Hello,

We are a research group working on the recovery of burnt land, and we need a seed-sowing hexacopter drone for our own field trials. Walking crews cannot reach much of the ground safely. We would build about 20 a year ourselves, and break some of them, so a damaged part should be replaceable within a day.

It has to lift 10 kg of coated seed and hold at least 7 litres. The pellets measure 2 to 5 mm. The flow must be adjustable in flight and stop completely on command, even with a pellet caught in the outlet. With a full load we need ten minutes in the air. Refilling in the field must need no tools.

All-up mass must stay below 25 kg, the limit of the rules we fly under. The craft travels with its propellers on, in a trailer with 2.0 m of clear width and 0.55 m of height under the shelf. We work in dry weather, but among ash and dust and with dew in the morning. Pilots land badly at times: assume 3 g, fully loaded, with some sideways drift, and sometimes on a stone.

Our chargers take six-cell lithium polymer packs, so please use those. A fault in one motor circuit must not cut power to the others, and one person must be able to isolate the craft by hand. Please leave two places on top where we can strap down instruments, as these change with every experiment.

Cost matters a great deal; this should be a cheap machine for what it lifts. Our workshop has machine tools, a router, sheet-metal and welding gear, printers, laser cutting and an electronics bench. We can also order mouldings, castings, composites, circuit boards, springs and the usual catalogue parts.

Kind regards

---

**1. What the craft must lift and survive**

I budget 9.7 kg without seed, so 19.7 kg full, or 193 N. Control in gusts needs thrust well above that. Six rotors of 80 N give 480 N, a ratio of 2.5. The cases that follow are:
- One arm: 80 N upward at the motor.
- Seed at full thrust: 10 kg × 9.81 × 2.5 = 245 N on the hopper's support; I use 250 N. A 3 g landing gives 10 kg × 9.81 × 3 = 294 N, for which the support has yet to be worked out.
- A 2 kg pack at full thrust: 50 N with the craft full. With the seed gone it is 2 × 480 / 9.7 = 99 N, and the trays must still be calculated for that.
- A 3 g landing: 3 × 193 = 580 N. The cases below apply about 570 N, 2 % less, on one foot or on a stone under the belly. On a foot, drift adds about 286 N sideways.

**2. Rotor size sets the plan view**

In a hexagon the motors stand as far from each other as from the centre. Propellers of 559 mm on a 580 mm radius leave 21 mm between discs and measure 1,719 mm overall.

A hover at 21 kg, which leaves room for a heavy frame, takes about 70 A at 44.4 V, assuming half the power is lost. From 80 % of 16 Ah that gives 16 × 0.8 / 70 × 60 = 11 minutes. Propellers of 18 inches would make a smaller craft, but induced power rises by 22/18, to about 86 A and 9 minutes. They miss the target.

Each motor turns its propeller directly. At 0.056 N m an ampere, full thrust needs 38 A × 0.056 = 2.1 N m, which is the motor's peak. Torque goes with thrust, so hover at 34 N a rotor needs 2.1 × 34 / 80 = 0.9 N m against 1.3 rated. A reducer would add wear and dust traps for nothing.

**3. Arms that can be cut again overnight**

At the hub's rim, 180 mm out, a rotor bends its arm with 80 N × 0.40 m = 32 N m. A single flat strip of 55 × 4 mm would see 218 MPa and break. A 30 × 1.5 mm aluminium tube sees only 35 MPa, but it needs clamps at the hub, motor and controller, and a bent one means a new tube and refitted clamps.

I choose a box of 4 mm birch plywood: two sides 41 mm apart over their outer faces, between strips 55 mm wide. The strips lie 104 mm apart at the root, so each carries about 300 N. Past vents and tab slots the top strip keeps 36.6 mm of width, so its direct stress is about 2 MPa. The sides have triangular windows to save weight. The box also carries the leads.

The arm is shallower at the motor, so the bottom strip rises 9° after a flat root. It is steamed and set at 900 mm radius, where its faces strain by 2/902 = 0.2 %. Four bulkheads keep the section square. The one by the leg is closed above a 22 mm cable way, as landing drift tries to skew the arm there.

Tabs, glue and cable ties join wood to wood. Under each motor a second layer makes the seat 8 mm thick. With a 0.8 mm washer, an M4 × 16 screw then enters the motor 7.2 mm, within its 8 mm of thread.

**4. A hopper that is also its own refill can**

A folded or printed 8 litre hopper would need a lid and a filling funnel. A reused 8 litre water bottle weighs 110 g, costs almost nothing and has a threaded neck, though at 41 mm across that takes a funnel too. Turned neck down and sunk through the hub, its top stands 532 mm above the ground. Standing wholly on the deck, its 402 mm length would reach 661 mm and miss the shelf.

A printed ring takes the shoulder all round. A guide ring on the outlet stands in the hub's 140 mm bore with 0.5 mm of radial play and stops the bottle tilting. Two hook-and-loop straps hold it down. The outlet is the bottle's cap, so a filled bottle goes in and comes out shut.

**5. Shutting on a pellet**

A sliding shutter opens to one side and shears pellets against a hard edge. An auger needs a motor running throughout and grinds the coating. I use a five-leaf iris that opens centrally to about 39 mm.

Each leaf has a 1 mm rubber lip standing 3.5 mm beyond both edges. Shut, the lips are 0.6 mm apart and the hard edges 0.6 + 2 × 3.5 = 7.6 mm. A 5 mm pellet with a lip folded on each side needs 7 mm; lips of 2.5 mm would leave it 5.6 mm, and it would hold the iris open. Wider lips sag more under the seed.

A micro servo drives the ring by 10 teeth to 60. Its 0.08 N m rating becomes 0.48 N m at the ring. The leaf springs, which take out the play, are estimated to need 0.03 to 0.055 N m at the servo. The 90° stroke takes 0.15 s at 600°/s.

**6. Packs low, instruments high**

Two six-cell packs in series give 44.4 V and carry 6 × 38 = 228 A at full thrust. In parallel the common path would carry 456 A. Each pack is rated 15 × 16 = 240 A.

Packs on the deck would take the instrument places, so they lie in plywood trays under the hub. Set square to the craft, the left pack would meet the rear leg as it slides out. Turned by 22°, the packs pass on either side of it.

The tray floor is two glued layers, 8 mm in all. I estimate 16 MPa there in a stone landing; one layer would see four times that. The walls bear on the hub, so the blow goes round the pack.

The cost is ground clearance. With the arms 205 mm up it would be 205 − 112 − 66 = 27 mm, so a stone would soon strike below the packs, and a crushed pack can burn. The legs are therefore 50 mm longer and leave 77 mm, though this raises the drift moment at the leg joint from 28 to 42 N m and lets the craft tip more easily. With the full craft's mass centred an estimated 265 mm up, drift turns it with 286 × 265 = 76 N m, and its load on the feet's outer edge, 131 mm out, holds it with only 572 × 131 = 75 N m. By this sum it tips, so the feet must stand further out, which isn't in the model yet.

**7. Legs under every second arm**

Each leg is a plywood box, 46 × 41 mm. Two splices pass through the bottom strip and are glued to the leg and to the arm's sides. In sideways drift one splice pulls (286 × 147 − 572 × 18.5) / 33 = 950 N. On its 34 × 20 mm upper lap that is 1.4 MPa. If heavy birch raises the landing to 620 N, with 310 N of drift, it is 1,030 N and 1.5 MPa, for which the joint must be tested.

**8. Power that fails one branch at a time**

A distribution board behind the bottle gives each 60 A controller its own 60 A fuse, and the avionics and servo their own 5 V converters. The main path has no fuse, because one blown fuse there would stop every rotor; only insulation and covers guard it against a short. The plus plug stands upright beyond the hub's rim; pulling it isolates the craft.

Controller leads run inside the arm and drop to the controller beneath it. Phase leads run below to a plug, then rise to the motor. The minus lead runs beside the link between the packs, so that their fields largely cancel at the compass.

**9. Making it, 20 a year**

- Frame, legs and trays: laser-cut 4 mm birch plywood. Slots are 0.2 mm wider than the sheet. No tooling, and any piece can be cut again singly.
- Bottom strips: laser-cut, then steamed on a form.
- Iris, pinion, bottle seat and board cover: printed PA12; moulds would never pay back.
- Leaf lips and foot pads: laser-cut rubber.
- Leaf springs: coiled stainless steel.
- Distribution board: etched, populated and varnished.
- Bought: motors, carbon propellers, controllers, packs, servo, radios, flight controller, plugs, ties and screws.

**10. Assembly and service**

1. Stand the bulkheads and tip brace in one arm side, close with the other, add the strips and doubler, and tie.
2. Stand six arms on the lattice, lay on the deck, tie the hub and glue in the bottle seat.
3. Build the legs, push their splices through, then glue and tie.
4. Fit motors, controllers and phase plugs.
5. Slide in the finished board; glue and tie the trays; fit the avionics.
6. Build the iris, screw it on a filled bottle, lower both in, draw the straps and plug in the servo.
7. Slide in the packs, close a strap across each tray's mouth and join the plugs. Fit the propellers last, with the plus plug pulled again.

A refill repeats step 6 with a full bottle, less building the iris, and also with the plus plug pulled. Motors, controllers and packs come off singly. A broken arm means cutting ties and glue.

**11. Check against the brief**

- 10 kg of seed: met on thrust, 2.5 times the weight. At 1 kg a litre a filling is only 8 kg; 10 kg needs pellets of 1.25 kg a litre, so please tell me how dense yours are.
- 7 litres: met, 8.
- Adjustable flow and shut-off on a 5 mm pellet: the hard edges stand 7.6 mm apart, and the pellet with two folded lips needs 5 + 2 × 1 = 7 mm. Full closing, flow rates, and whether 2 mm pellets leak past a folded or sagging lip, to be tested.
- Ten minutes loaded: 11 calculated at 21 kg; to be tested. Please tell me your instruments' mass, which comes on top: more than about 1.2 kg brings the flight under ten minutes.
- Below 25 kg: met, 19.7 kg on budget. Birch may bring the empty craft to an estimated 11.1 kg, so 21.1 kg full, which leaves just under 3.9 kg for instruments by this limit. Thrust is then 2.3 times the weight and the 3 g load rises to 620 N.
- 2.0 m wide, 0.55 m high: met, 1.72 m and 0.532 m.
- 3 g landing with drift or on a stone: not yet met with drift; to be tested on a stone. With 27 mm under the trays, the landing spot would have to be cleared, which can't be counted on in the field. The legs leave 77 mm; a larger stone still meets the trays, and drift tips the full craft by the sum above, until its feet are moved out.
- Ash, dust and dew: to be tested. The motors have only bearing shields and varnish, and the iris is open. The plywood is bare and must be sealed against damp.
- Refill without tools: met; neck, straps and servo plug are worked by hand, and the seed goes in through a funnel.
- Six-cell packs: met, with only 5 % of current in hand at full thrust.
- One motor circuit failing: met for power; flight on five rotors to be tested.
- Isolation by hand: met, by pulling the plus plug.
- Two instrument places: met. Each box must bridge a 182 × 82 mm opening, and the rear one must clear the mast.
- Part replaced within a day: met for parts that are screwed, tied or plugged; to be tested for frame pieces, which must be cut out of their glue, and for bottom strips, which must also be steamed.
- Low cost: not costed; parts and workshop hours must be priced before release.

Please don't build from the model that follows yet: I can release it only when it has been priced, the hopper's support and the trays have been calculated for the loads left open in section 1, the leg joint has passed its test, the trays have passed theirs on a stone, and the full craft, on feet set wider, has stayed upright when landed with drift.

design.py (build123d, millimetres) builds the pieces and their assembly, and ends with product, the parts list, where each made piece names the folder of its shop programs. Its other words: bodies: what moves as one, the first standing still; joins: how the copies of a body hold; joints: a tree, each at 0 in the pose drawn; loops: pins that close a linkage; couples: gears, screws, belts and cables; springs: their two ends; cables: drawn only; order: each copy with the way it comes from, and how far; show: about six seconds of the product at work; along: threaded on before the wire is fixed; yearly: how many are made in a year; spec: the ratings, loads, sizes and flows of such a product; drives: what moves each axis; tools: tool points with their payload; balances: it walks, flies, swims or balances. Part 1 of 3:

FILE: design.py
"""A seed-sowing hexacopter of laser-cut plywood, with an upturned bottle as its hopper and an iris on the neck."""

import functools
import math

from build123d import *


# In an arm's frame x runs outward from the bottle's axis, and z = 0 is the upper face of the top strip.
PLY = 4
PLAY = 0.2  # tab in slot
STAND = 255  # floor to the top of the arms
ARMS = 6
SECTOR = 360 // ARMS
MOTOR_AT = 580

# Arms
STRIP_W = 55
ARM_OUT = 41
ARM_IN = ARM_OUT - 2 * PLY  # between the sides
SIDE_Y = (ARM_IN + PLY) / 2
ARM_END = 623
DEPTH = 104  # to the sides' lower edge at the root
BEND_AT, BEND_R, BEND = 190, 900, 9  # the bottom strip's start, inside radius and angle of bend; it is steamed and set on a form, at 0.2 % strain
KEEL_END = 587  # along the bottom strip
NOSE_R = 28
TOE, LEDGE = 69, 10  # the sides reach in under the bottle's shoulder, and carry its seat on a ledge
FLARE_R = 94
SEAT_R = 32
FORK_W, FORK_L = 14, 15
VENT_AT, VENT_PITCH, VENTS, VENT_L, VENT_W = 173, 38, 10, 21, 10
TOP_TABS = [(110, 12), (150, 44), (209, 18), (288, 16), (330, 16), (415, 16), (458, 16), (500, 16), (613, 8)]  # middle, length
KEEL_TABS, KEEL_TAB_L, KEEL_TAB_PLAY = [84, 145, 204, 290, 385, 460, 530], 14, 1.6
WINDOW_R = 3
WINDOWS = [
    [(114, -23), (192, -23), (114, -73)], [(120, -83), (211, -83), (211, -27)],
    [(236, -23), (319, -23), (236, -74)],
    [(358, -23), (415, -23), (358, -59)], [(381, -63), (430, -56), (430, -30)],
    [(454, -25), (487, -25), (487, -48), (454, -52)], [(496, -25), (529, -25), (529, -42), (496, -46)],
]
ESC_WINDOW, ESC_SILL = (-29, 54, 42), 21  # its ends, from the controller's middle, and its height; its sill above the strip there
NOTCHES, NOTCH_H = [(122, 22), (160, 6)], 9  # middle, width
BULKHEADS = {"Root bulkhead": (104, -85), "Inner bulkhead": (223, -84), "Middle bulkhead": (345, -68), "Outer bulkhead": (441, -58)}  # place, lower tab
BULKHEAD_TAB_Z, BULKHEAD_TAB, BULKHEAD_RIM = -20, 10, 6
INNER_WAY_H = 22  # the inner bulkhead is closed above its cable way, and keeps the arm square over the leg
BRACE_AT, BRACE_Z, BRACE_BAR, BRACE_SPINE = (551, 603), -30, 13, 10
BRACE_HOLE_OUT, BRACE_HOLE_D = 12, 4  # a hole beside each of its tabs
DOUBLER_FROM, DOUBLER_TO = 560, 607
LEAD_SLOT_AT, LEAD_SLOT = 553, (13, 23)  # passes the motor's leads with their plug
KEEL_SLOTS = [(130, 36, 20), (236, 13, 20), (375, 44, 20), (458, 18, 20), (520, 56, 23)]  # for air, the controller's leads and the motor's plug: place, length, width
KEY_NOTCH = 24  # lets a key reach the motor screws

# Hub
OPENING_D = 190
DECK_X, DECK_Y = 150, 240
DECK_WAIST = [(131, 73), (123, 92), (120.5, 112)]
DECK_HORN = [(150, 216), (130, 230), (108, DECK_Y)]
BAY_AT, BAY = 166, (182, 82)
DECK_SLOT = (20, 4)
SEAT_SLOTS, DECK_SLOTS = [(57, 97, 0), (58, 228, 0)], [(112, 167, 90), (108, 57, 118)]  # in each quarter: x, y, angle
DECK_END_SLOT = (139, 30)
DECK_HOLES, DECK_HOLE_D = [(73, -88), (42, -106)], 4
WING_RIB, WING_EDGE, WING_WINDOW_R = 25, 26, 8
WING_WINDOW_Y = 31
CABLE_HOLE_AT, CABLE_HOLE_ANGLE, CABLE_HOLE_D = 106, 21, 12  # passes the signal leads' plugs
HUB_R, HUB_FILLET = 180, 10
HUB_BORE_R = 70  # passes the iris with its servo, and holds its guide ring
HUB_WINDOW_AT, HUB_WINDOW_W, HUB_WINDOW_ANGLE = 139.5, 23, 11
HUB_SLOT_AT, HUB_SLOT, HUB_HOLE_AT, HUB_HOLE_D = (136, -36), (26, 4), (140, 68), 7  # in the closed bays' floor: a slot in the right strip, a hole in the left
SPOKES, SPOKE_W = 12, 10
LATTICE_RINGS = (86, 114, 122, 149)  # edges of the two inner rows of openings
RIM_SLOT_AT, RIM_SLOT_W, RIM_SLOT_ANGLE = 164, 16, 6

# Legs, under every second arm
LEG_FROM, LEG_L = 181, 46
LEG_AT = LEG_FROM + LEG_L / 2
FOOT_T = 3
LEG_SLOTS, LEG_SLOT = (-138, -173), (22, 10)
LEG_FINGERS, LEG_FINGER = (-140, -175, -225), 22
LEG_FOOT_SLOT, LEG_FOOT_SLOT_Z = (12, 4), -243
SPLICE_W, SPLICE_Z, SPLICE_Y = 34, (-160, -84), (ARM_IN - PLY) / 2  # laps the leg's side and the arm's side from within, through the bottom strip

# Cable ties 3.6 mm
TIE_W, TIE_T, TIE_HEAD = 3.6, 1.2, (6.2, 6.4, 4.6)
TIE_HOLE, TIE_HOLE_IN, TIE_PITCH = 5, 7.5, 18  # hole, its distance from the strip, a pair's spacing
TIE_SEAT = math.sqrt(TIE_HOLE**2 - TIE_W**2) / 2  # where the strap bears in its hole
TOP_TIES, KEEL_TIES, PLUG_TIE = (247, 372, 541), (245, 580), 416
PLAIN_TIE_AT, WING_TIE_AT, SEAM_TIES = 116, 230, (106, 228)
LATTICE_TIES = (79, 166)

# Outrunner 6215 and propeller 22 x 6.6
MOTOR_D, MOTOR_H = 69, 36
MOTOR_PCD, MOTOR_FOOT = 30, 8  # four M4
STATOR_D, STATOR_Z, STATOR_H, TEETH, MAGNETS = 62, 9, 15, 24, 28
TUBE_D, TUBE_H, SHAFT_D, BEARING_D, BEARING_W = 26, 27.5, 8, 19, 6  # bearings 698
BEARINGS_AT = (2, TUBE_H - BEARING_W)
CAN_Z, CAN_H = 5, 20
LEAD_AT, LEAD_PITCH = -26, 4.5
PROP_HUB_D, PROP_HUB_H, PROP_BORE, PROP_PCD = 27, 8, 4, 15
PROP_PLATE_D, PROP_PLATE_T = 23, 2
# radius, leading edge, trailing edge, height of the leading edge, blade angle, thickness
BLADE = [(6, 11, -11, 4, 0, 7), (22, 11.5, -11.5, 4.2, 1, 6.8), (36, 12.5, -13.5, 5, 8, 6), (52, 15, -23, 5.6, 16, 5.4), (72, 17.5, -32.5, 5.8, 17, 5),
         (97, 18.5, -36, 5.8, 15, 4.6), (130, 18.5, -33, 5.8, 11.6, 4), (170, 17.5, -27, 5.8, 9, 3.3), (210, 16, -21, 6, 7.3, 2.6),
         (245, 13.5, -16, 6.4, 6.2, 2.1), (268, 10, -12.5, 6.8, 5.7, 1.6), (279.3, 1, -10.5, 6.6, 5.5, 1)]
BLADE_EDGE = 0.5
PROP_ANGLES = (58, -18, 22, 91, -31, 26)

# Speed controller 60 A
ESC_AT, ESC, ESC_FIN = 284, (66.5, 38.5, 14), (2.2, 5)
ESC_FINS, ESC_FIN_PITCH = 9, 6.4
ESC_TIES = (-1.5 * ESC_FIN_PITCH, 2.5 * ESC_FIN_PITCH)  # from its middle
PHASE_PLUG_AT, PHASE_PLUG = PLUG_TIE + 7, (28, 21, 9)  # MR60, under the arm, tied by the controller's half

# Bottle 8 l, neck down
BOTTLE_D, BOTTLE_TOP, BOTTLE_WALL, BOTTLE_HEEL = 178, 277, 0.6, 30
SHOULDER_Z, SHOULDER_R = 5, 122
HOOP_AT, HOOP_PITCH, HOOPS, HOOP_R, HOOP_DEPTH = 31, 28, 8, 5, 2.5
BASE_RIBS, BASE_RIB_R, BASE_RIB_DEPTH, BASE_RIB_FROM, BASE_RIB_BEND = 10, 5, 3, 22, 38
PUSH_UP_R, PUSH_UP, GATE_D = 20, 3, 8
# Its 48/41 neck
NECK_D, NECK_ROOT, NECK_BORE, NECK_CREST = 48, 45.6, 41, 0.6
NECK_STARTS, NECK_PITCH, NECK_TURN, NECK_RUN_IN = 3, 3, 240, 2.5  # each ridge goes so many degrees round, from so far above the lip
NECK_LEAD, NECK_OVERRUN = NECK_STARTS * NECK_PITCH, 40  # the iris's grooves go on so many degrees past the ridges
NECK_LIP, NECK_L, NECK_FLANGE, NECK_BEAD = -125, 17, (56, 2), (12, 1.5)  # the lip's height; from it to the support ring; the ring; the seal bead's place and height
SEAT_WALL, SEAT_TOP, SEAT_MOUTH, SEAT_FOOT = 1.5, -18, (91.5, -8), 2  # the ring that takes the shoulder, and flares to its mouth
SEAT_Z = round(SHOULDER_Z - math.sqrt(SHOULDER_R**2 - (HUB_BORE_R + SHOULDER_R - BOTTLE_D / 2) ** 2)) - SEAT_FOOT - 1
UNDER = -DEPTH - 2 * PLY  # underside of the lattice

# Iris
LEAVES, PIVOT_R, PIVOT_FIRST = 5, 33, 54
LEAF_T, LEAF_REACH, LEAF_BOSS, LEAF_GAP = 3, 24, 11, 0.6
LIP_W, LIP_SHEET, LIP_RECESS, LIP_TO = 3.5, 1, 1.2, 25  # a rubber lip stands out beyond both edges of a leaf, and folds round a seed of up to 5 mm
SLEEVE_D, PIVOT_WASHER = 6, (9, 0.8)
TAIL, TAIL_ANGLE, TAIL_W, PIN_D, PIN_H = 14, -26, 8, 4, 4
IRIS_H, IRIS_SOCKET, IRIS_BORE, COLLAR_D, STEP_D, STEP_H, LIP_D, LIP_T = 26, 11, 40, 54, 74, 7.1, 82, 2.4
HOPPER_STRAP_ANGLE = 112  # the hopper's two straps lie between the trays
IRIS_TURN = -50  # the servo faces the rear right bay
GUIDE_Z, GUIDE_PLAY, GUIDE_WALL, GUIDE_LEAD_IN = (23, 42), 0.5, 2.5, (1.5, 4)  # the ring that stands in the hub's bore, 105 mm below the seat's centre, so that the bottle can't tilt
GUIDE_SPOKES, SPOKE_T, COLLAR_RIM = (66, 246), 3.5, (60, 4)
BAR_AT, BAR_Z, BAR_BOSS = 60, 46, 10  # a strap's bar is screwed between two more spokes
BAR_D, BAR_BORE, BAR_L, BAR_EDGE, BAR_LEAD = 6, 3, 25, 0.2, 0.3  # a round spacer M3
PEG_D, PEG_NECK, PEG_HEAD, SPRING_Z = 3.6, (2.6, 2), (5, 1), -6.2  # for the springs' hooks; the head is wider than a hook's eye
LEAF_PEG_AT, LEAF_PEG_BOSS, ANCHOR_AT = (12, -60), 6, (34.5, -56.5)  # distance and angle: from a leaf's pivot, and from the bottle's axis
SPRING_WIRE, SPRING_D, SPRING_COILS, SPRING_STRETCH = 0.4, 4.5, 32, 9  # 0.9 N shut and 2 N open: 11 to 19 N mm on a leaf, 30 to 55 at the servo
RING_T, RUN = 6.5, 0.3  # thickness; play on each side of all that slides
MODULE, PINION_TEETH, RING_TEETH, SECTOR_TEETH, SHIFT = 1.5, 10, 60, 6, 0.45
PINION_BACKLASH, RING_BACKLASH, PINION_STUB = 0.1, 0.3, 0.8  # the pinion's addendum, in modules, keeps its tips thick
SLOT_WALL = 2.5
SLEEVE_H = LEAF_T + 2 * RUN
PINION_T, PINION_RECESS = 6.5, (4.5, 2)  # the screw's head is sunk, clear of the leaves
SERVO_AT = MODULE * (PINION_TEETH + RING_TEETH) / 2
SERVO_TRAVEL = 90  # the springs keep pivots, slots, ring and teeth on one flank, so no play is left; the pinion is pushed on with the leaves shut
IRIS_Z = NECK_LIP + IRIS_SOCKET - IRIS_H
# Micro servo
SERVO_L, SERVO_W, SERVO_UP, SERVO_DOWN, SERVO_AX = 22.8, 12.2, 6.8, 15.9, 6.1
SERVO_EARS, SERVO_EAR_T, SERVO_HOLES = 32.3, 2.5, 27.8
SERVO_BOSS_D, SERVO_BOSS_H, SPLINE_D, SPLINE_H = 11.6, 4, 4.8, 3
SPLINE_TEETH, SPLINE_GAP, SPLINE_DRILL = 21, (0.24, 0.3), 4.5
SERVO_MID = SERVO_AX - SERVO_L / 2
EAR_Z, BRACKET_X, BRACKET_WALL, BRACKET_H, BRACKET_WEB = 18, (-23, 11), 3, 16, 12
SERVO_TIE_Z = EAR_Z + 4
SERVO_PLUG, SERVO_PLUG_AT, SERVO_PLUG_Z = (26, 8, 2.8), 122, -92

# Packs 6S 16 Ah of the flat kind, each in a tray that is fixed under the hub, so that the deck's two seats stay free
# In the trays' frame y runs toward their mouths, and z = 0 is the lattice's underside. They are turned just so far that the packs slide out on both sides of the rear leg, 85 mm above the ground.
TRAY_TURN = HOPPER_STRAP_ANGLE - 90
PACK, PACK_R, PACK_Y = (90, 196, 52), 5, 13
PACK_PLAY, PACK_HEADROOM = 1.5, 6  # for the ties at the walls and under the lattice, and for a pack that comes oversize and swells
PAD, PAD_SQUEEZE = (40, 3, 40), 1
SIDE_PAD, TOP_PAD = (2, 40, 40), (15, 100, 8)  # soft foam, squeezed by a quarter, takes up the play and the headroom
TRAY_W, TRAY_FLOOR_Z = PACK[0] + 2 * PACK_PLAY, -PACK_HEADROOM - PACK[2]
TRAY_DEPTH = 2 * PLY - TRAY_FLOOR_Z  # floor and skid are glued into one plate, which takes a 3 g landing on a stone at 16 MPa
TRAY_AT = 115.5
TRAY_WALLS = (TRAY_AT - (TRAY_W + PLY) / 2, TRAY_AT + (TRAY_W + PLY) / 2)
TRAY_BACK, TRAY_MOUTH = PACK_Y - PACK[1] / 2 - PAD[1] + PAD_SQUEEZE, PACK_Y + PACK[1] / 2 + 2
TRAY_CORNER, OUTER_WALL_FROM = 8, -68  # both clear the next leg
TRAY_FINGERS, TRAY_FINGER, TRAY_END_TAB = (-50, 20, 90), 30, 16
TRAY_TABS, TRAY_TAB, TRAY_TIES, TRAY_TIE_PITCH = (111, 0), 24, (62, 30), 9  # places along the inner and the outer wall
TRAY_NOTCH, TRAY_STEP = (104, 10), 80  # the inner wall clears the guide ring; beyond the rim the outer wall rises to the arm
TRAY_POST, TRAY_POST_H, TRAY_DRAIN = 12, 36, (4, 20)  # a drain's size, and its distance from the back
STRAP_W, STRAP_T, STRAP_SLOT, STRAP_Z = 20, 2, (4, 22), -19
LEG_BRIDGE_Z = sum(LEG_SLOTS) / 2  # between a leg's two slots
PACK_LEAD_PITCH, PACK_LEAD_Z, LINK_Y = 30, LEG_BRIDGE_Z - UNDER, 145
PACK_PLUG, PLUG_Y, PLUG_Z, ARCH_Z = (15, 44), 178, 12, 61  # the plus plug hangs upright beyond the rim, with a hand's room all round
MINUS_PLUG_Y, MINUS_TURN_Y, MINUS_RISE = 44, -27, (196, -85)  # in the third arm's frame: the minus lead runs beside the link, so that their fields cancel at the compass, and rises past the leg
PATCH, PATCH_AT = (STRAP_W, 64, 1.5), 118  # hook tape under the lattice, for the hopper's straps

# Distribution board behind the bottle, within the hub's rim and under a cover
BOARD_CORNERS, BOARD_T, BOARD_R, BOARD_AT, SPACER_H = [(23.5, -42), (62, 24), (62, 34), (40, 42)], 2, 3, 130, 8
BOARD_HOLES = [(side * x, y) for side in (1, -1) for x, y in ((54, 22), (29.5, -19.5))]
OUTPUT_PITCH, OUTPUT_Y = 11, {"signal": -11.5, "minus": -3.2, "plus": 4}
OUTPUT_X = [OUTPUT_PITCH * (k + 0.5) for k in (2, 1, 0)]
OUTPUT_PLUG, OUTPUT_PIN_D, OUTPUT_DRILL = (8.2, 15.6, 24), 4.3, 4.5  # XT60, mated
SIGNAL_PLUG, SIGNAL_PITCH = (5.9, 4.5, 8), 2  # JST PH, mated
SUPPLY_PAD, SUPPLY_DRILL, SUPPLY_D = (43, 32), 7, 8.5  # 6 AWG silicone wire
FUSE, FUSE_Y, SHUNT_Y = (10, 12.5, 6.8), 17.5, 30.5  # a fuse and two shunts for every controller
PIN_PITCH = 2.54
POWER_PORT, SIGNAL_PORT, SERVO_PORT = (-40, 17), (-37.5, 1), (38.5, 2)
PORT_WINDOWS = {POWER_PORT: (6.5, 11.5), SIGNAL_PORT: (6.5, 14), SERVO_PORT: (8.5, 3.5)}
COVER_WALL, COVER_PLAY, COVER_ROOM, COVER_DRAIN = 1.6, 0.4, 4, 0.5  # room over the board; gap over the hub's floor
HOOD, HOOD_Y, COVER_BOSS, COVER_SLEEVE_H = (67, 28, 9), 24.5, (9.5, 3), 12  # room over fuses and shunts; a screw's boss; the sleeves that hold the main leads
BULK_AT, BULK_ROOM = (43, 12), 8.5  # the inlet's capacitor stands under a dome
BOARD_TOP = -DEPTH + SPACER_H + BOARD_T

# Avionics
PILOT, PILOT_AT, PILOT_ANGLE, PILOT_PAD, PILOT_PAD_AT = (44, 84, 12), 140, 150, (10, 70, 4), 18
RECEIVER, RECEIVER_AT, RECEIVER_ANGLE = (26, 46, 14), 164, 43
RADIO, RADIO_AT, RADIO_ANGLE, AERIAL_AT, AERIAL_H = (54, 27, 11), (-122, 50), 157, 54, 88
MAST_AT, MAST_ANGLE, MAST_FEET, MAST_FOOT_T, MAST_D, MAST_H = (-90, 101), 25, 17, 3, 4, 84
GPS, GPS_ANGLE = (42, 42, 14), 25

ON_FLOOR = (Align.CENTER, Align.CENTER, Align.MIN)
HANGING = (Align.CENTER, Align.CENTER, Align.MAX)
FROM_X = (Align.MIN, Align.CENTER)


def polar(radius, angle):
    return Vector(radius * math.cos(math.radians(angle)), radius * math.sin(math.radians(angle)))


def keel(station):
    """The place on the bottom strip's upper face at that developed length, in the arm's frame."""
    middle = BEND_R + PLY / 2
    turn = min(max(station - BEND_AT, 0) / middle, math.radians(BEND))
    run = station - BEND_AT - turn * middle
    x = BEND_AT + BEND_R * math.sin(turn) + run * math.cos(turn)
    return Location((x, 0, BEND_R * (1 - math.cos(turn)) + run * math.sin(turn) - DEPTH), (0, -math.degrees(turn), 0))


BEND_END = BEND_AT + math.radians(BEND) * (BEND_R + PLY / 2)


def on_keel(station, height=0, along=0):
    """The same in side view, at a height above that face and a distance along its tangent."""
    spot = (keel(station) * Pos(along, 0, height)).position
    return Vector(spot.X, spot.Z)


def rounded(corners, radius):
    with BuildSketch(mode=Mode.PRIVATE) as shape:
        with BuildLine():
            Polyline(*corners, close=True)
        make_face()
        fillet(shape.vertices(), radius)
    return shape.sketch


def sector():
    """One arm's share of the hub, less half a seam on each side."""
    with BuildSketch(mode=Mode.PRIVATE) as shape:
        with Locations((PLAY, 0)):
            Polygon((0, 0), polar(2 * ARM_END, -SECTOR / 2), polar(2 * ARM_END, SECTOR / 2), align=None)
    return shape.sketch


def tie_holes(*places, pitch=TIE_PITCH):
    return [place * Pos(0, side * pitch / 2) for place in places for side in (1, -1)]


def board_outline(margin=0):
    with BuildSketch(mode=Mode.PRIVATE) as shape:
        add(rounded([*BOARD_CORNERS, *[(-x, y) for x, y in reversed(BOARD_CORNERS)]], BOARD_R))
        if margin:
            offset(amount=margin)
    return shape.sketch


# ---------------------------------------------------------------- plywood frame


def deck_slots(places):
    """For straps, in all four quarters."""
    with BuildSketch(mode=Mode.PRIVATE) as slots:
        for x, y, angle in places:
            with Locations((x, y)):
                SlotOverall(*DECK_SLOT, rotation=angle)
        mirror(about=Plane.YZ)
        mirror(about=Plane.XZ)
    return slots.sketch


def top_strip(winged):
    flare = Vector((STRIP_W / 2 + FLARE_R) / math.tan(math.radians(SECTOR / 2)), STRIP_W / 2 + FLARE_R)
    seam = Rot(0, 0, SECTOR / 2)
    sin, cos = math.sin(math.radians(SECTOR / 2)), math.cos(math.radians(SECTOR / 2))
    meet = lambda along, y: ((along - y * sin) / cos, y)  # where a line square to the seam crosses one along the arm
    with BuildPart() as strip:
        with BuildSketch():
            for side in (-1,) if winged else (-1, 1):
                add(Face(Wire.make_polygon([(0, 0), (flare.X, 0), (flare.X, side * flare.Y)])))
                with Locations((flare.X, side * flare.Y)):
                    Circle(FLARE_R, mode=Mode.SUBTRACT)
            RectangleRounded(ARM_END, STRIP_W, WINDOW_R, align=FROM_X)
            with Locations((MOTOR_AT, 0)):
                Circle(SEAT_R)
            if winged:
                Polygon((0, 0), meet(DECK_Y, STRIP_W / 2), polar(DECK_Y, SECTOR / 2), align=None)
                apex = ((WING_RIB + WING_WINDOW_Y * cos) / sin, WING_WINDOW_Y)
                add(rounded([apex, meet(DECK_Y - WING_EDGE, WING_WINDOW_Y), (seam * Pos(DECK_Y - WING_EDGE, -WING_RIB)).position], WING_WINDOW_R), mode=Mode.SUBTRACT)
            add(sector(), mode=Mode.INTERSECT)
            Circle(OPENING_D / 2, mode=Mode.SUBTRACT)
            with Locations((ARM_END, 0)):
                RectangleRounded(2 * FORK_L, FORK_W, WINDOW_R, mode=Mode.SUBTRACT)
        extrude(amount=PLY)
        with BuildSketch():
            with Locations([(VENT_AT + k * VENT_PITCH, 0) for k in range(VENTS)]):
                RectangleRounded(VENT_L, VENT_W, WINDOW_R)
            for x, length in TOP_TABS:
                with Locations((x, SIDE_Y), (x, -SIDE_Y)):
                    Rectangle(length + PLAY, PLY + PLAY)
            ties = tie_holes(Pos(WING_TIE_AT if winged else PLAIN_TIE_AT, 0))
            with Locations(ties + [seam * Pos(r, -TIE_PITCH / 2) for r in SEAM_TIES if winged]):
                Circle(TIE_HOLE / 2)
            if winged:
                with Locations(polar(CABLE_HOLE_AT, -CABLE_HOLE_ANGLE)):
                    Circle(CABLE_HOLE_D / 2)
                with Locations(MAST_PILOTS):
                    Circle(MAST_PILOT_D / 2)
                add(Rot(0, 0, -SECTOR) * deck_slots(SEAT_SLOTS))  # a seat's straps pass both layers
            add(motor_holes())
        extrude(amount=PLY, mode=Mode.SUBTRACT)
    return strip.part


def motor_holes():
    with BuildSketch(mode=Mode.PRIVATE) as holes:
        with Locations((MOTOR_AT, 0)):
            Circle(6)  # air under the shaft's end
            with PolarLocations(MOTOR_PCD / 2, 4, 45):
                Circle(4.5 / 2)  # M4 clearance
        with Locations((LEAD_SLOT_AT, 0)):
            RectangleRounded(*LEAD_SLOT, WINDOW_R)
    return holes.sketch


def make_top_strip():
    return top_strip(winged=False)


def make_winged_top_strip():
    return top_strip(winged=True)


def make_motor_doubler():
    with BuildPart() as doubler:  # second layer of the motor seat
        with BuildSketch():
            with Locations((DOUBLER_FROM - MOTOR_AT, 0)):
                RectangleRounded(DOUBLER_TO - DOUBLER_FROM, ARM_IN - PLAY, 1, align=FROM_X)
            with Locations((-MOTOR_AT, 0)):
                add(motor_holes(), mode=Mode.SUBTRACT)
        extrude(amount=PLY)
    return doubler.part


def make_arm_side():
    """Lies flat: x is outward and y is up."""
    mouth = math.sqrt((SEAT_MOUTH[0] + SEAT_WALL + RUN) ** 2 - (ARM_IN / 2) ** 2)
    cradle = [(TOE, SEAT_Z), (TOE + LEDGE, SEAT_Z), (mouth, SEAT_TOP), (mouth, -PLY)]
    nose_x = ARM_END - 2
    nose = on_keel(BEND_END) + Vector(1, math.tan(math.radians(BEND))) * (nose_x - on_keel(BEND_END).X)
    with BuildPart() as side:
        with BuildSketch() as outline:
            with BuildLine():
                Polyline(on_keel(BEND_END), nose, (nose_x, -PLY), *reversed(cradle), (TOE, -DEPTH), on_keel(BEND_AT))
                ThreePointArc(on_keel(BEND_AT), on_keel((BEND_AT + BEND_END) / 2), on_keel(BEND_END))
            make_face()
            fillet(outline.vertices().sort_by_distance(nose)[0], NOSE_R)
            for x, length in TOP_TABS:
                with Locations((x, -PLY)):
                    Rectangle(length, 2 * PLY)
            for station in KEEL_TABS:
                with Locations(Location(on_keel(station), -keel(station).orientation.Y)):
                    Rectangle(KEEL_TAB_L, 2 * PLY - PLAY)
        extrude(amount=PLY)
        with BuildSketch():
            start, end, height = ESC_WINDOW
            sill = [on_keel(ESC_AT, ESC_SILL, along) for along in (start, end)]
            for corners in [*WINDOWS, [*sill, sill[1] + Vector(0, height)]]:
                add(rounded(corners, WINDOW_R))
            for x, width in NOTCHES:
                with Locations((x, -DEPTH)):
                    Rectangle(width, 2 * NOTCH_H)
            with Locations([(x, z) for x, low in BULKHEADS.values() for z in (BULKHEAD_TAB_Z, low)]):
                Rectangle(PLY + PLAY, BULKHEAD_TAB + PLAY)
            with Locations([(x, BRACE_Z + PLY / 2) for x in BRACE_AT]):
                Rectangle(BRACE_BAR + PLAY, PLY + PLAY)
            with Locations([(x + way * BRACE_HOLE_OUT, BRACE_Z + PLY / 2) for x, way in zip(BRACE_AT, (-1, 1))]):
                Circle(BRACE_HOLE_D / 2)
            with Locations([(x, -PLY - TIE_HOLE_IN) for x in TOP_TIES] + [on_keel(station, TIE_HOLE_IN) for station in (*KEEL_TIES, PLUG_TIE)]):
                Circle(TIE_HOLE / 2)
        extrude(amount=PLY, mode=Mode.SUBTRACT)
    return side.part


def bulkhead(name):
    """Lies flat: x is across the arm and y is up."""
    x, low = BULKHEADS[name]
    height = math.floor(-on_keel(x + PLY).Y - PLY)
    way = INNER_WAY_H if name == "Inner bulkhead" else height - 2 * BULKHEAD_RIM
    with BuildPart() as frame:
        with BuildSketch():
            with Locations((0, -PLY - height / 2)):
                Rectangle(ARM_IN, height)
            with Locations((0, BULKHEAD_TAB_Z), (0, low)):
                Rectangle(ARM_OUT, BULKHEAD_TAB)
            with Locations((0, -PLY - height + BULKHEAD_RIM + way / 2)):
                RectangleRounded(ARM_IN - 2 * BULKHEAD_RIM, way, 2, mode=Mode.SUBTRACT)  # cable way
        extrude(amount=PLY)
    return frame.part


def make_root_bulkhead():
    return bulkhead("Root bulkhead")


def make_inner_bulkhead():
    return bulkhead("Inner bulkhead")


def make_middle_bulkhead():
    return bulkhead("Middle bulkhead")


def make_outer_bulkhead():
    return bulkhead("Outer bulkhead")


def make_tip_brace():
    with BuildPart() as brace:
        with BuildSketch():
            for x, way in zip(BRACE_AT, (-1, 1)):
                with Locations((x - MOTOR_AT, 0)):
                    Rectangle(BRACE_BAR, ARM_OUT)
                with Locations((x - MOTOR_AT + way * 2, 0)):
                    Rectangle(BRACE_BAR + 4, ARM_IN)  # shoulders against the sides
            with Locations((BRACE_AT[0] - MOTOR_AT, 0)):
                Rectangle(BRACE_AT[1] - BRACE_AT[0], BRACE_SPINE, align=FROM_X)  # the motor screws pass on both sides
        extrude(amount=PLY)
    return brace.part


TRAY_TIE_PLACES = [Rot(0, 0, TRAY_TURN + turn) * Pos(x, side * y) * Rot(0, 0, 90) for turn in (0, 180) for x, y in zip(TRAY_WALLS, TRAY_TIES) for side in (1, -1)]
OPEN_SIDES = {"Bottom strip": (1, -1), "Left bottom strip": (-1,), "Right bottom strip": (1,)}  # of the first three arms


def keel_root(name):
    """The flat part of a bottom strip. An open side has half a window; a closed one can carry the distribution board."""
    arm = Rot(0, 0, -SECTOR * list(OPEN_SIDES).index(name))
    with BuildSketch(mode=Mode.PRIVATE) as root:
        Circle(HUB_R)
        Rectangle(BEND_AT, STRIP_W, align=FROM_X)
        fillet(root.vertices().filter_by(lambda v: abs(Vector(v).length - HUB_R) < 0.01 and abs(v.Y) > 1 and v.X > 0), HUB_FILLET)
        add(sector(), mode=Mode.INTERSECT)
        Circle(HUB_BORE_R, mode=Mode.SUBTRACT)
        with Locations(tie_holes(*[Pos(r, 0) for r in LATTICE_TIES]) + tie_holes(*[arm * place for place in TRAY_TIE_PLACES], pitch=TRAY_TIE_PITCH)):
            Circle(TIE_HOLE / 2, mode=Mode.SUBTRACT)
        for side in (1, -1):
            seam = Rot(0, 0, side * SECTOR / 2)
            if side in OPEN_SIDES[name]:
                SlotArc(Edge.make_circle(HUB_WINDOW_AT, start_angle=side * SECTOR / 2 - HUB_WINDOW_ANGLE, end_angle=side * SECTOR / 2 + HUB_WINDOW_ANGLE), HUB_WINDOW_W, mode=Mode.SUBTRACT)
            else:
                with Locations([seam * Pos(BOARD_AT + y, -side * x) for x, y in BOARD_HOLES if x > 0]):
                    Circle(3.6 / 2, mode=Mode.SUBTRACT)  # M3 clearance
        if name == "Left bottom strip":
            with Locations(HUB_HOLE_AT):
                Circle(HUB_HOLE_D / 2, mode=Mode.SUBTRACT)
        if name == "Right bottom strip":
            with Locations(HUB_SLOT_AT):
                SlotOverall(*HUB_SLOT, mode=Mode.SUBTRACT)
    return root.sketch


def keel_cuts():
    """Each cut-out of a bottom strip, with its place along the strip"""
    cuts = [(station, Pos(0, side * SIDE_Y) * Rectangle(KEEL_TAB_L + KEEL_TAB_PLAY, PLY + PLAY, mode=Mode.PRIVATE)) for station in KEEL_TABS for side in (1, -1)]
    cuts += [(LEG_AT, Pos(0, side * SPLICE_Y) * Rectangle(SPLICE_W + 2 * PLAY, PLY + PLAY, mode=Mode.PRIVATE)) for side in (1, -1)]
    cuts += [(station, RectangleRounded(length, width, 2, mode=Mode.PRIVATE)) for station, length, width in KEEL_SLOTS]
    return cuts + [(KEEL_END, RectangleRounded(2 * KEY_NOTCH, ARM_IN, 2, mode=Mode.PRIVATE))]


def bottom_strip(name):
    """In the arm's frame, bent as it sits."""
    cuts, middle = keel_cuts(), (BEND_AT + BEND_END) / 2
    with BuildPart() as strip:
        with BuildSketch(Plane.XY.offset(-DEPTH - PLY)):
            add(keel_root(name))
        extrude(amount=PLY)
        with BuildSketch(Plane.XZ):
            with BuildLine():
                for height in (0, -PLY):
                    ThreePointArc(on_keel(BEND_AT, height), on_keel(middle, height), on_keel(BEND_END, height))
                Polyline(on_keel(BEND_END), on_keel(KEEL_END), on_keel(KEEL_END, -PLY), on_keel(BEND_END, -PLY))
                Line(on_keel(BEND_AT), on_keel(BEND_AT, -PLY))
            make_face()
        extrude(amount=STRIP_W / 2, both=True)
        extrude([face for station, cut in cuts for face in (keel(station) * Pos(0, 0, 1) * cut).faces()], amount=-PLY - 2, mode=Mode.SUBTRACT)
    return strip.part


def make_bottom_strip():
    return bottom_strip("Bottom strip")


def make_left_bottom_strip():
    return bottom_strip("Left bottom strip")


def make_right_bottom_strip():
    return bottom_strip("Right bottom strip")


WINGED = (1, 2, 4, 5)
DECK_TIES = ([Rot(0, 0, SECTOR * k) * Pos(WING_TIE_AT if k in WINGED else PLAIN_TIE_AT, 0) for k in range(ARMS)]
             + [Rot(0, 0, angle) * Pos(r, 0) for angle in (90, 270) for r in SEAM_TIES])
HUB_TIES = [Rot(0, 0, SECTOR * k) * Pos(r, 0) for k in range(ARMS) for r in LATTICE_TIES]
MAST_SCREWS = [Vector(MAST_AT) + polar(MAST_FEET, MAST_ANGLE + 90 * k) for k in range(4)]
MAST_PILOT_D = 2.1
MAST_PILOTS = [Vector(spot.X, -spot.Y).rotate(Axis.Z, 2 * SECTOR) for spot in MAST_SCREWS]  # the same in the third arm's top strip, which lies face down
CABLE_HOLE = polar(CABLE_HOLE_AT, 2 * SECTOR + CABLE_HOLE_ANGLE)


def make_deck():
    with BuildPart() as deck:
        with BuildSketch():
            with BuildLine():
                RadiusArc((DECK_X, 0), DECK_WAIST[0], -DECK_X)
                waist = ThreePointArc(*DECK_WAIST)
                TangentArc(DECK_WAIST[-1], DECK_HORN[0], tangent=waist % 1)
                ThreePointArc(*DECK_HORN)
                Polyline(DECK_HORN[-1], (0, DECK_Y), (0, 0), (DECK_X, 0))
            make_face()
            mirror(about=Plane.YZ)
            mirror(about=Plane.XZ)
        extrude(amount=PLY)
        with BuildSketch():
            Circle(OPENING_D / 2)
            with Locations((0, BAY_AT), (0, -BAY_AT)):
                RectangleRounded(*BAY, 2)
            add(deck_slots(SEAT_SLOTS + DECK_SLOTS))
            with PolarLocations(DECK_END_SLOT[0], 2):
                SlotOverall(DECK_END_SLOT[1], DECK_SLOT[1], rotation=90)
            with Locations([(side * x, y) for x, y in DECK_HOLES for side in (1, -1)]):
                Circle(DECK_HOLE_D / 2)
            with Locations(tie_holes(*DECK_TIES)):
                Circle(TIE_HOLE / 2)
            with Locations(CABLE_HOLE):
                Circle(CABLE_HOLE_D / 2)
            with Locations(MAST_SCREWS):
                Circle(MAST_PILOT_D / 2)
        extrude(amount=PLY, mode=Mode.SUBTRACT)
    return deck.part


BOARD_SCREWS = [Vector(x, BOARD_AT + y) for x, y in BOARD_HOLES]


def lattice_cuts():
    """What takes the ties, the trays' tabs and the heads of the board's screws"""
    with BuildSketch(mode=Mode.PRIVATE) as cuts:
        with Locations(tie_holes(*HUB_TIES) + tie_holes(*TRAY_TIE_PLACES, pitch=TRAY_TIE_PITCH)):
            Circle(TIE_HOLE / 2)
        with Locations(BOARD_SCREWS):
            Circle(4)
        with Locations([Rot(0, 0, TRAY_TURN) * Pos(side * x, y) for side in (1, -1) for x, y in zip(TRAY_WALLS, TRAY_TABS)]):
            Rectangle(PLY + PLAY, TRAY_TAB + PLAY)
        with Locations([Rot(0, 0, TRAY_TURN) * Pos(side * TRAY_AT, TRAY_BACK - PLY / 2) for side in (1, -1)]):
            Rectangle(TRAY_TAB + PLAY, PLY + PLAY)
    return cuts.sketch


def make_lattice():
    a, b, c, d = LATTICE_RINGS
    half = 180 / SPOKES
    edge = lambda x: x * math.tan(math.radians(half)) - SPOKE_W / 2 / math.cos(math.radians(half))
    inner = rounded([(a, -edge(a)), (b, -edge(b)), (b, edge(b)), (a, edge(a))], WINDOW_R)
    outer = rounded([(c + 2, 0), (d, -edge(d) + SPOKE_W / 2), (d, edge(d) - SPOKE_W / 2)], WINDOW_R)
    spoke = rounded([(c, -edge(c) + SPOKE_W / 2), (d - 2, 0), (c, edge(c) - SPOKE_W / 2)], WINDOW_R)
    rim = SlotArc(Edge.make_circle(RIM_SLOT_AT, start_angle=-RIM_SLOT_ANGLE, end_angle=RIM_SLOT_ANGLE), RIM_SLOT_W)
    openings = [Rot(0, 0, half * k) * shape for k in range(2 * SPOKES) for shape in ((spoke, rim) if k % 2 else (inner, outer))]
    cuts = lattice_cuts()
    whole = [cuts, Pos(0, BOARD_AT) * board_outline(), *[Rot(0, 0, TRAY_TURN + turn) * Pos(0, PATCH_AT) * Rectangle(*PATCH[:2]) for turn in (0, 180)]]
    openings = [shape for shape in openings if min(shape.distance_to(other) for other in whole) > PLY / 2]  # none at a cut, under the board or at the hook tapes
    with BuildPart() as lattice:
        with BuildSketch():
            Circle(HUB_R)
            Circle(HUB_BORE_R, mode=Mode.SUBTRACT)
        extrude(amount=PLY)
        with BuildSketch():
            add([cuts, *openings])
        extrude(amount=PLY, mode=Mode.SUBTRACT)
    return lattice.part


def tray_plate(fingered):
    """In the right tray's frame"""
    near, far = TRAY_AT - TRAY_W / 2, TRAY_AT + TRAY_W / 2
    with BuildPart() as plate:
        with BuildSketch():
            Polygon((near, TRAY_BACK), (far - TRAY_CORNER, TRAY_BACK), (far, TRAY_BACK + TRAY_CORNER), (far, TRAY_MOUTH), (near, TRAY_MOUTH), align=None)
            if fingered:
                with Locations([(TRAY_AT, y) for y in TRAY_FINGERS]):
                    Rectangle(TRAY_W + 2 * PLY, TRAY_FINGER)
                with Locations((TRAY_AT, TRAY_BACK)):
                    Rectangle(TRAY_FINGER, 2 * PLY)
            with Locations((TRAY_AT, TRAY_BACK + TRAY_DRAIN[1])):
                Circle(TRAY_DRAIN[0] / 2, mode=Mode.SUBTRACT)
        extrude(amount=PLY)
    return plate.part


def make_tray_floor():
    return tray_plate(fingered=True)


def make_tray_skid():
    return tray_plate(fingered=False)


def tray_side(outer):
    """Lies flat: x is along the pack and y is up. Its top edge bears on the lattice, so a knock from below goes round the pack"""
    start, end = OUTER_WALL_FROM if outer else TRAY_BACK - 2 * PLY, TRAY_MOUTH + TRAY_POST
    with BuildPart() as side:
        with BuildSketch():
            Polygon((start, 0), (start, -TRAY_DEPTH), (TRAY_MOUTH, -TRAY_DEPTH), (end, -TRAY_POST_H), (end, 0), align=None)
            with Locations((TRAY_TABS[outer], 0)):
                Rectangle(TRAY_TAB, 2 * PLY - PLAY)
            if outer:
                with Locations((TRAY_STEP, 0)):
                    Rectangle(end - TRAY_STEP, 2 * PLY, align=FROM_X)
        extrude(amount=PLY)
        with BuildSketch():
            with Locations([(x, TRAY_FLOOR_Z - PLY / 2) for x in TRAY_FINGERS]):
                Rectangle(TRAY_FINGER + PLAY, PLY + PLAY)
            with Locations([(way * TRAY_TIES[outer], -TIE_HOLE_IN) for way in (1, -1)]):
                Circle(TIE_HOLE / 2)
            with Locations((TRAY_MOUTH - STRAP_SLOT[0] / 2, STRAP_Z)):
                RectangleRounded(*STRAP_SLOT, 1)
            if not outer:
                RectangleRounded(TRAY_NOTCH[0], 2 * TRAY_NOTCH[1], WINDOW_R)
                with Locations((TRAY_BACK - PLY / 2, -TRAY_DEPTH / 2)):
                    Rectangle(PLY + PLAY, TRAY_END_TAB + PLAY)
        extrude(amount=PLY, mode=Mode.SUBTRACT)
    return side.part


def make_inner_tray_side():
    return tray_side(outer=False)


def make_outer_tray_side():
    return tray_side(outer=True)


def make_tray_end():
    """Lies flat: x is outward from the tray's middle and y is up. It stops the pack lengthwise"""
    with BuildPart() as end:
        with BuildSketch():
            with Locations((-TRAY_W / 2, -TRAY_DEPTH / 2)):
                Rectangle(TRAY_W - TRAY_CORNER, TRAY_DEPTH, align=FROM_X)
                Rectangle(2 * PLY, TRAY_END_TAB)
            Rectangle(TRAY_TAB, 2 * PLY - PLAY)
            with Locations((0, TRAY_FLOOR_Z - PLY / 2)):
                Rectangle(TRAY_FINGER + PLAY, PLY + PLAY, mode=Mode.SUBTRACT)
        extrude(amount=PLY)
    return end.part


def make_leg_side():
    """Lies flat, as the arm's side does."""
    with BuildPart() as side:
        with BuildSketch():
            with Locations((LEG_AT, FOOT_T - STAND)):
                Rectangle(LEG_L, STAND - DEPTH, align=(Align.CENTER, Align.MIN))
            with Locations((BEND_AT, BEND_R - DEPTH)):
                Circle(BEND_R + PLY, mode=Mode.SUBTRACT)  # follows the bottom strip
            with Locations((BEND_AT, -DEPTH - PLY)):
                Rectangle(LEG_L, LEG_L, align=(Align.MAX, Align.MIN), mode=Mode.SUBTRACT)
            with Locations([(x, z) for x in (LEG_FROM, LEG_FROM + LEG_L) for z in LEG_FINGERS]):
                Rectangle(2 * PLY, LEG_FINGER + PLAY, mode=Mode.SUBTRACT)
            with Locations([(LEG_AT, z) for z in LEG_SLOTS]):
                SlotOverall(*LEG_SLOT, rotation=90, mode=Mode.SUBTRACT)
        extrude(amount=PLY)
    return side.part


def make_leg_web():
    with BuildPart() as web:
        with BuildSketch():
            with Locations((0, FOOT_T - STAND)):
                Rectangle(ARM_IN, STAND - FOOT_T - DEPTH - PLY, align=(Align.CENTER, Align.MIN))
            with Locations([(0, z) for z in LEG_FINGERS]):
                Rectangle(ARM_OUT, LEG_FINGER)
            with Locations([(0, z) for z in LEG_SLOTS]):
                SlotOverall(*LEG_SLOT, rotation=90, mode=Mode.SUBTRACT)
            with Locations((0, LEG_FOOT_SLOT_Z)):
                SlotOverall(*LEG_FOOT_SLOT, mode=Mode.SUBTRACT)
        extrude(amount=PLY)
    return web.part


def make_leg_splice():
    """Lies flat, as the leg's side does."""
    low, high = SPLICE_Z
    with BuildPart() as splice:
        with BuildSketch():
            with Locations((LEG_AT, (low + high) / 2)):
                RectangleRounded(SPLICE_W, high - low, 2)
            with Locations((LEG_AT, LEG_SLOTS[0])):
                SlotOverall(*LEG_SLOT, rotation=90, mode=Mode.SUBTRACT)
        extrude(amount=PLY)
    return splice.part


def make_foot_pad():
    with BuildPart() as pad:
        with BuildSketch():
            RectangleRounded(LEG_L, ARM_OUT, 2)
        extrude(amount=FOOT_T)
    return pad.part


# ---------------------------------------------------------------- ties and straps


def band(corners, width, thickness):
    """A closed strap in the YZ plane, drawn tight round those corners."""
    with BuildPart(mode=Mode.PRIVATE) as strap:
        with BuildSketch(Plane.YZ):
            inside = Face(Wire.make_polygon(corners))
            add(Face(inside.outer_wire().offset_2d(thickness)))
            add(inside, mode=Mode.SUBTRACT)
        extrude(amount=width / 2, both=True)
    return strap.part


def cable_tie(half):
    """half: the corners on one side of what it binds, from the run that carries the head."""
    up = math.copysign(1, half[0][1] - half[-1][1])
    with BuildPart() as tie:
        with Locations((0, 0, half[0][1] + up * TIE_HEAD[2] / 2)):
            Box(*TIE_HEAD)
        add(band([*half, *[(-y, z) for y, z in reversed(half)]], TIE_W, TIE_T))
    return tie.part


def make_arm_tie():
    return cable_tie([(ARM_OUT / 2, TIE_HOLE_IN - TIE_SEAT), (STRIP_W / 2, 0), (STRIP_W / 2, -PLY)])


def make_plug_tie():
    return cable_tie([(ARM_OUT / 2, TIE_HOLE_IN - TIE_SEAT), (STRIP_W / 2, 0), (STRIP_W / 2, -PLY), (PHASE_PLUG[1] / 2, -PLY - PHASE_PLUG[2])])


def make_controller_tie():
    rise = (ESC_TIES[1] + TIE_W / 2) ** 2 / (2 * BEND_R)  # of the bent strip
    return cable_tie([(ARM_OUT / 2, ESC_SILL), (STRIP_W / 2, rise), (STRIP_W / 2, -PLY), (ESC[1] / 2, -PLY - ESC[2])])


def make_leg_tie():
    strip, eye = on_keel(LEG_AT).Y, LEG_SLOT[1] / 2
    low = LEG_SLOTS[0] + LEG_SLOT[0] / 2 - eye + math.sqrt(eye**2 - TIE_W**2 / 4)
    return cable_tie([(ARM_OUT / 2, WINDOWS[1][0][1]), (STRIP_W / 2, strip + 0.1), (STRIP_W / 2, strip - PLY - 0.1), (ARM_OUT / 2, low)])


def make_lead_tie():
    """Round the minus lead and the bridge between the two slots of the rear leg's inner web. Its z runs from that web toward the hub"""
    eye = LEG_SLOT[1] / 2
    reach = LEG_SLOTS[0] - LEG_BRIDGE_Z - LEG_SLOT[0] / 2 + eye - math.sqrt(eye**2 - TIE_W**2 / 4)
    return cable_tie([(TIE_HEAD[1] / 2, SUPPLY_D), (reach, 0), (reach, -PLY)])


def make_hub_tie():
    return cable_tie([(TIE_PITCH / 2 - TIE_SEAT, 0), (TIE_PITCH / 2 - TIE_SEAT, -2 * PLY)])


def make_servo_tie():
    reach = (BRACKET_X[1] - BRACKET_X[0]) / 2
    return cable_tie([(reach, -SERVO_W / 2 - BRACKET_WALL), (reach, SERVO_W / 2)])


def make_tray_tie():
    """Over the hub's floor, and through a tray's wall."""
    reach = TRAY_TIE_PITCH / 2 - TIE_SEAT
    return cable_tie([(reach, 0), (reach, -2 * PLY), (PLY / 2, -2 * PLY - TIE_HOLE_IN + TIE_SEAT)])


def make_battery_strap():
    """Through the slots of both walls and round their posts, across the pack's end. Its y runs across the tray, and z out of the mouth."""
    half = TRAY_W / 2 + PLY
    return band([(-half, 0), (half, 0), (half, TRAY_POST), (-half, TRAY_POST)], STRAP_W, STRAP_T)


def make_hopper_strap():
    """Its eye is slipped on a bar before that is screwed into the iris; it goes down through the bore and is pressed on the hook tape. Its y runs outward from the bottle's axis"""
    bar, edge = Vector(BAR_AT, IRIS_Z + BAR_Z), math.sqrt(HUB_BORE_R**2 - STRAP_W**2 / 4)
    tail = UNDER - PATCH[2] - STRAP_T / 2
    with BuildPart() as strap:
        with BuildSketch(Plane.YZ):
            with BuildLine():
                Polyline(bar, (edge - STRAP_T / 2, UNDER), (edge - STRAP_T / 2, tail), (PATCH_AT + PATCH[1] / 2 + STRAP_W, tail))
                offset(amount=STRAP_T / 2)
            make_face()
            with Locations(bar):
                Circle(BAR_D / 2 + STRAP_T)
                Circle(BAR_D / 2, mode=Mode.SUBTRACT)
        extrude(amount=STRAP_W / 2, both=True)
    return strap.part


def make_strap_bar():
    with BuildPart() as sleeve:
        Cylinder(BAR_D / 2, BAR_L, align=(Align.CENTER, Align.CENTER, Align.MIN))
        chamfer(sleeve.edges().filter_by(GeomType.CIRCLE), BAR_EDGE)
        Cylinder(BAR_BORE / 2, BAR_L, align=(Align.CENTER, Align.CENTER, Align.MIN), mode=Mode.SUBTRACT)
        chamfer(sleeve.edges().filter_by(GeomType.CIRCLE).sort_by(SortBy.RADIUS)[:2], BAR_LEAD)
    return sleeve.part


def make_hook_tape():
    with BuildPart() as tape:
        Box(*PATCH, align=HANGING)
    return tape.part


# ---------------------------------------------------------------- rotors


def make_motor_base():
    with BuildPart() as base:
        Cylinder(MOTOR_D / 2 - 1.5, CAN_Z - 0.5, align=ON_FLOOR)
        chamfer(base.edges().group_by(Axis.Z)[0], 2.5)
        with BuildSketch():
            with Locations([Location(polar(26, angle), angle + 90) for angle in (0, 60, 120, 240, 300)]):
                SlotOverall(18, 7)  # cooling slots
        extrude(amount=CAN_Z, mode=Mode.SUBTRACT)
        Cylinder(MOTOR_PCD / 2 + 4, MOTOR_FOOT, align=ON_FLOOR)
        Cylinder(TUBE_D / 2, TUBE_H, align=ON_FLOOR)
        Cylinder(BEARING_D / 2 - 1.5, TUBE_H, align=ON_FLOOR, mode=Mode.SUBTRACT)
        Cylinder(BEARING_D / 2, BEARINGS_AT[0] + BEARING_W, align=ON_FLOOR, mode=Mode.SUBTRACT)
        with Locations((0, 0, BEARINGS_AT[1])):
            Cylinder(BEARING_D / 2, BEARING_W, align=ON_FLOOR, mode=Mode.SUBTRACT)
        with PolarLocations(MOTOR_PCD / 2, 4, 45):
            Cylinder(2, MOTOR_FOOT, align=ON_FLOOR, mode=Mode.SUBTRACT)  # M4
    return base.part


def make_motor_stator():
    with BuildPart() as stator:
        with BuildSketch(Plane.XY.offset(STATOR_Z)):
            Circle(STATOR_D / 2)
            Circle(STATOR_D / 2 - 1.5, mode=Mode.SUBTRACT)
            with PolarLocations(STATOR_D / 2 - 1, TEETH, 180 / TEETH):
                Rectangle(3, 1.6, mode=Mode.SUBTRACT)  # slot openings
            with PolarLocations(TUBE_D / 2, TEETH):
                Rectangle((STATOR_D - TUBE_D) / 2 - 1, 2.4, align=FROM_X)
            Circle(20)
            Circle(TUBE_D / 2, mode=Mode.SUBTRACT)
        extrude(amount=STATOR_H)
    return stator.part

def make_motor_windings():
    with BuildPart() as coils:
        with BuildSketch(Plane.YZ.offset(20.5)):
            with Locations((0, STATOR_Z + STATOR_H / 2)):
                RectangleRounded(5, STATOR_H + 4, 2)
                Rectangle(2.4, STATOR_H, mode=Mode.SUBTRACT)
        coil = extrude(amount=8.5, mode=Mode.PRIVATE)
        with PolarLocations(0, TEETH):
            add(coil)
        with BuildSketch(Plane.XY.offset(STATOR_Z + STATOR_H + 0.4)):
            Circle(21.5)
            Circle(19, mode=Mode.SUBTRACT)  # the links between the coils
        extrude(amount=1.2)
    return coils.part


def make_motor_bearing():
    with BuildPart() as bearing:  # 698 ZZ
        Cylinder(BEARING_D / 2, BEARING_W, align=ON_FLOOR)
        Cylinder(SHAFT_D / 2 + 0.02, BEARING_W, align=ON_FLOOR, mode=Mode.SUBTRACT)
        with BuildSketch(Plane.XY, Plane.XY.offset(BEARING_W - 0.3)):
            Circle(BEARING_D / 2 - 1.3)
            Circle(SHAFT_D / 2 + 1.5, mode=Mode.SUBTRACT)  # shields
        extrude(amount=0.3, mode=Mode.SUBTRACT)
    return bearing.part


def make_motor_magnet_ring():
    with BuildPart() as ring:
        with BuildSketch(Plane.XY.offset(CAN_Z)):
            Circle(MOTOR_D / 2)
            Circle(MOTOR_D / 2 - 1.2, mode=Mode.SUBTRACT)
        extrude(amount=CAN_H)
        with BuildSketch(Plane.XY.offset(STATOR_Z)):
            with PolarLocations(STATOR_D / 2 + 0.4, MAGNETS):
                Rectangle(2.2, 5.6, align=FROM_X)
        extrude(amount=STATOR_H)
    return ring.part


def make_motor_bell():
    rim, seat, low = MOTOR_D / 2, PROP_HUB_D / 2, CAN_Z + CAN_H
    with BuildPart() as bell:
        with BuildSketch(Plane.XZ):
            Polygon((0, 0.5), (5.5, 0.5), (5.5, BEARINGS_AT[0] - 0.05), (SHAFT_D / 2, BEARINGS_AT[0] - 0.05), (SHAFT_D / 2, TUBE_H + 0.05), (5.5, TUBE_H + 0.05), (5.5, TUBE_H + 1),
                    (seat, TUBE_H + 1), (seat + 3, MOTOR_H - 4), (rim - 2, MOTOR_H - 7.5), (rim - 2, low), (rim, low), (rim, MOTOR_H - 6), (rim - 2.5, MOTOR_H - 3.5),
                    (seat + 2, MOTOR_H - 1), (seat, MOTOR_H), (PROP_BORE / 2, MOTOR_H), (PROP_BORE / 2, MOTOR_H + 6), (PROP_BORE / 2 - 0.5, MOTOR_H + 6.5), (0, MOTOR_H + 6.5), align=None)
        revolve(axis=Axis.Z)
        with BuildSketch(Plane.XY.offset(low)):
            with PolarLocations(0, 6, 30):
                add(rounded([(18, -5), (29, -11.5), (29, 11.5), (18, 5)], 3))  # air windows between the spokes
        extrude(amount=MOTOR_H, mode=Mode.SUBTRACT)
        with Locations((0, 0, MOTOR_H)):
            with PolarLocations(PROP_PCD / 2, 4, 45):
                Cylinder(1.5, 7, align=HANGING, mode=Mode.SUBTRACT)  # M3
    return bell.part


def aerofoil(radius, lead, trail, height, angle, thickness):
    """A blade's section: full at the root, thin-tailed and cambered further out."""
    chord, lean = lead - trail, math.tan(math.radians(angle))
    blade, faces = min(max((radius - 20) / 40, 0), 1), []
    for side in (1, -1):
        points = []
        for k in range(7):
            back = (1 - math.cos(math.pi * k / 6)) / 2
            half = math.sin(math.pi * k / 6) * (1 + blade * (0.5 - 1.2 * back)) * (thickness - BLADE_EDGE) / 2 + back * BLADE_EDGE / 2
            points.append(Vector(radius, lead - back * chord, height - back * chord * lean + blade * 0.14 * chord * back * (1 - back) + side * half))
        faces.append(Edge.make_spline(points, parameters=list(range(7))))
    return Wire([*faces, Edge.make_line(faces[0] @ 1, faces[1] @ 1)])


@functools.cache
def make_ccw_propeller():
    blade = Solid.make_loft([aerofoil(*row) for row in BLADE])
    with BuildPart() as propeller:
        Cylinder(PROP_HUB_D / 2, PROP_HUB_H, align=ON_FLOOR)
        with PolarLocations(0, 2):
            add(blade)
        Hole(PROP_BORE / 2 + 0.03)
        with PolarLocations(PROP_PCD / 2, 4, 45):
            Hole(1.6)
    return propeller.part


def make_cw_propeller():
    with BuildPart() as propeller:
        mirror(make_ccw_propeller(), about=Plane.XZ)
    return propeller.part


def make_propeller_plate():
    with BuildPart() as plate:
        Cylinder(PROP_PLATE_D / 2, PROP_PLATE_T, align=ON_FLOOR)
        chamfer(plate.edges().group_by(Axis.Z)[-1], 0.5)
        Hole(PROP_BORE / 2)
        with PolarLocations(PROP_PCD / 2, 4, 45):
            Hole(1.6)
    return plate.part


def make_speed_controller():
    with BuildPart() as controller:
        Box(*ESC, align=HANGING)
        fillet(controller.edges().filter_by(Axis.Z), 3)
        with Locations((0, 0, -ESC[2])):
            with GridLocations(ESC_FIN_PITCH, 0, ESC_FINS, 1):
                Box(ESC_FIN[0], ESC[1], ESC_FIN[1], align=HANGING)
    return controller.part


def make_phase_plug():
    with BuildPart() as plug:  # a mated pair
        Box(*PHASE_PLUG)
        chamfer(plug.edges().filter_by(Axis.X).group_by(Axis.Y)[0], 2.5)  # keyed side
        with BuildSketch(Plane.YZ):
            Rectangle(PHASE_PLUG[1] + 1, PHASE_PLUG[2] + 1)
            Rectangle(PHASE_PLUG[1] - 3, PHASE_PLUG[2] - 2, mode=Mode.SUBTRACT)
        extrude(amount=0.5, both=True, mode=Mode.SUBTRACT)
    return plug.part


# ---------------------------------------------------------------- hopper


def base_rib(radius):
    """A groove across the bottle's base, which runs out over the heel."""
    start, heel, z = BASE_RIB_FROM - radius, BOTTLE_D / 2 - BOTTLE_HEEL - 1, BOTTLE_TOP + BASE_RIB_R - BASE_RIB_DEPTH
    with BuildPart(mode=Mode.PRIVATE) as rib:
        with BuildLine(Plane.XZ):
            Line((start, z), (heel, z))
            JernArc((heel, z), (1, 0), BASE_RIB_BEND + BASE_RIB_R, -80)
        with BuildSketch(Plane.YZ.offset(start)):
            with Locations((0, z)):
                Circle(radius)
        sweep()
        fillet(rib.edges().filter_by(GeomType.CIRCLE).sort_by(Axis.X)[0], radius - 1)
    return rib.part


@functools.cache
def bottle_form(inset):
    """The bottle's outside, or what lies that far within it."""
    r, top, neck = BOTTLE_D / 2 - inset, BOTTLE_TOP - inset, NECK_BORE / 2 + BOTTLE_WALL - inset
    centre, shoulder = Vector(BOTTLE_D / 2 - SHOULDER_R, SHOULDER_Z), SHOULDER_R - inset
    throat = (neck, SHOULDER_Z - math.sqrt(shoulder**2 - (neck - centre.X) ** 2))
    rib = base_rib(BASE_RIB_R + inset)
    with BuildPart(mode=Mode.PRIVATE) as form:
        with BuildSketch(Plane.XZ) as section:
            with BuildLine():
                Polyline((r, SHOULDER_Z), (r, top), (0, top), (0, NECK_LIP), (neck, NECK_LIP), throat)
                RadiusArc(throat, (r, SHOULDER_Z), -shoulder)
            make_face()
            fillet(section.vertices().sort_by_distance((r, top, 0))[0], BOTTLE_HEEL - inset)
            with Locations([(BOTTLE_D / 2 + HOOP_R - HOOP_DEPTH, HOOP_AT + k * HOOP_PITCH) for k in range(HOOPS)]):
                Circle(HOOP_R + inset, mode=Mode.SUBTRACT)
            with Locations((0, BOTTLE_TOP + PUSH_UP_R - PUSH_UP)):
                SlotCenterToCenter(GATE_D, 2 * (PUSH_UP_R + inset), mode=Mode.SUBTRACT)
        revolve(axis=Axis.Z)
        with PolarLocations(0, BASE_RIBS):
            add(rib, mode=Mode.SUBTRACT)
    return form.part


def neck_thread(play, turn):
    """One ridge of the 48/41 neck over so many degrees, or its groove with that play all round."""
    root, crest, tip = NECK_ROOT / 2 - 0.2, NECK_D / 2 + play, NECK_CREST / 2 + play
    foot = tip + (crest - root) * math.tan(math.radians(20))
    with BuildPart(mode=Mode.PRIVATE) as ridge:
        with BuildSketch(Plane.XZ):
            Polygon((root, -foot), (crest, -tip), (crest, tip), (root, foot), align=None)
        with BuildLine():
            Helix(NECK_LEAD, NECK_LEAD * turn / 360, NECK_D / 2)
        sweep(is_frenet=True)
    return ridge.part
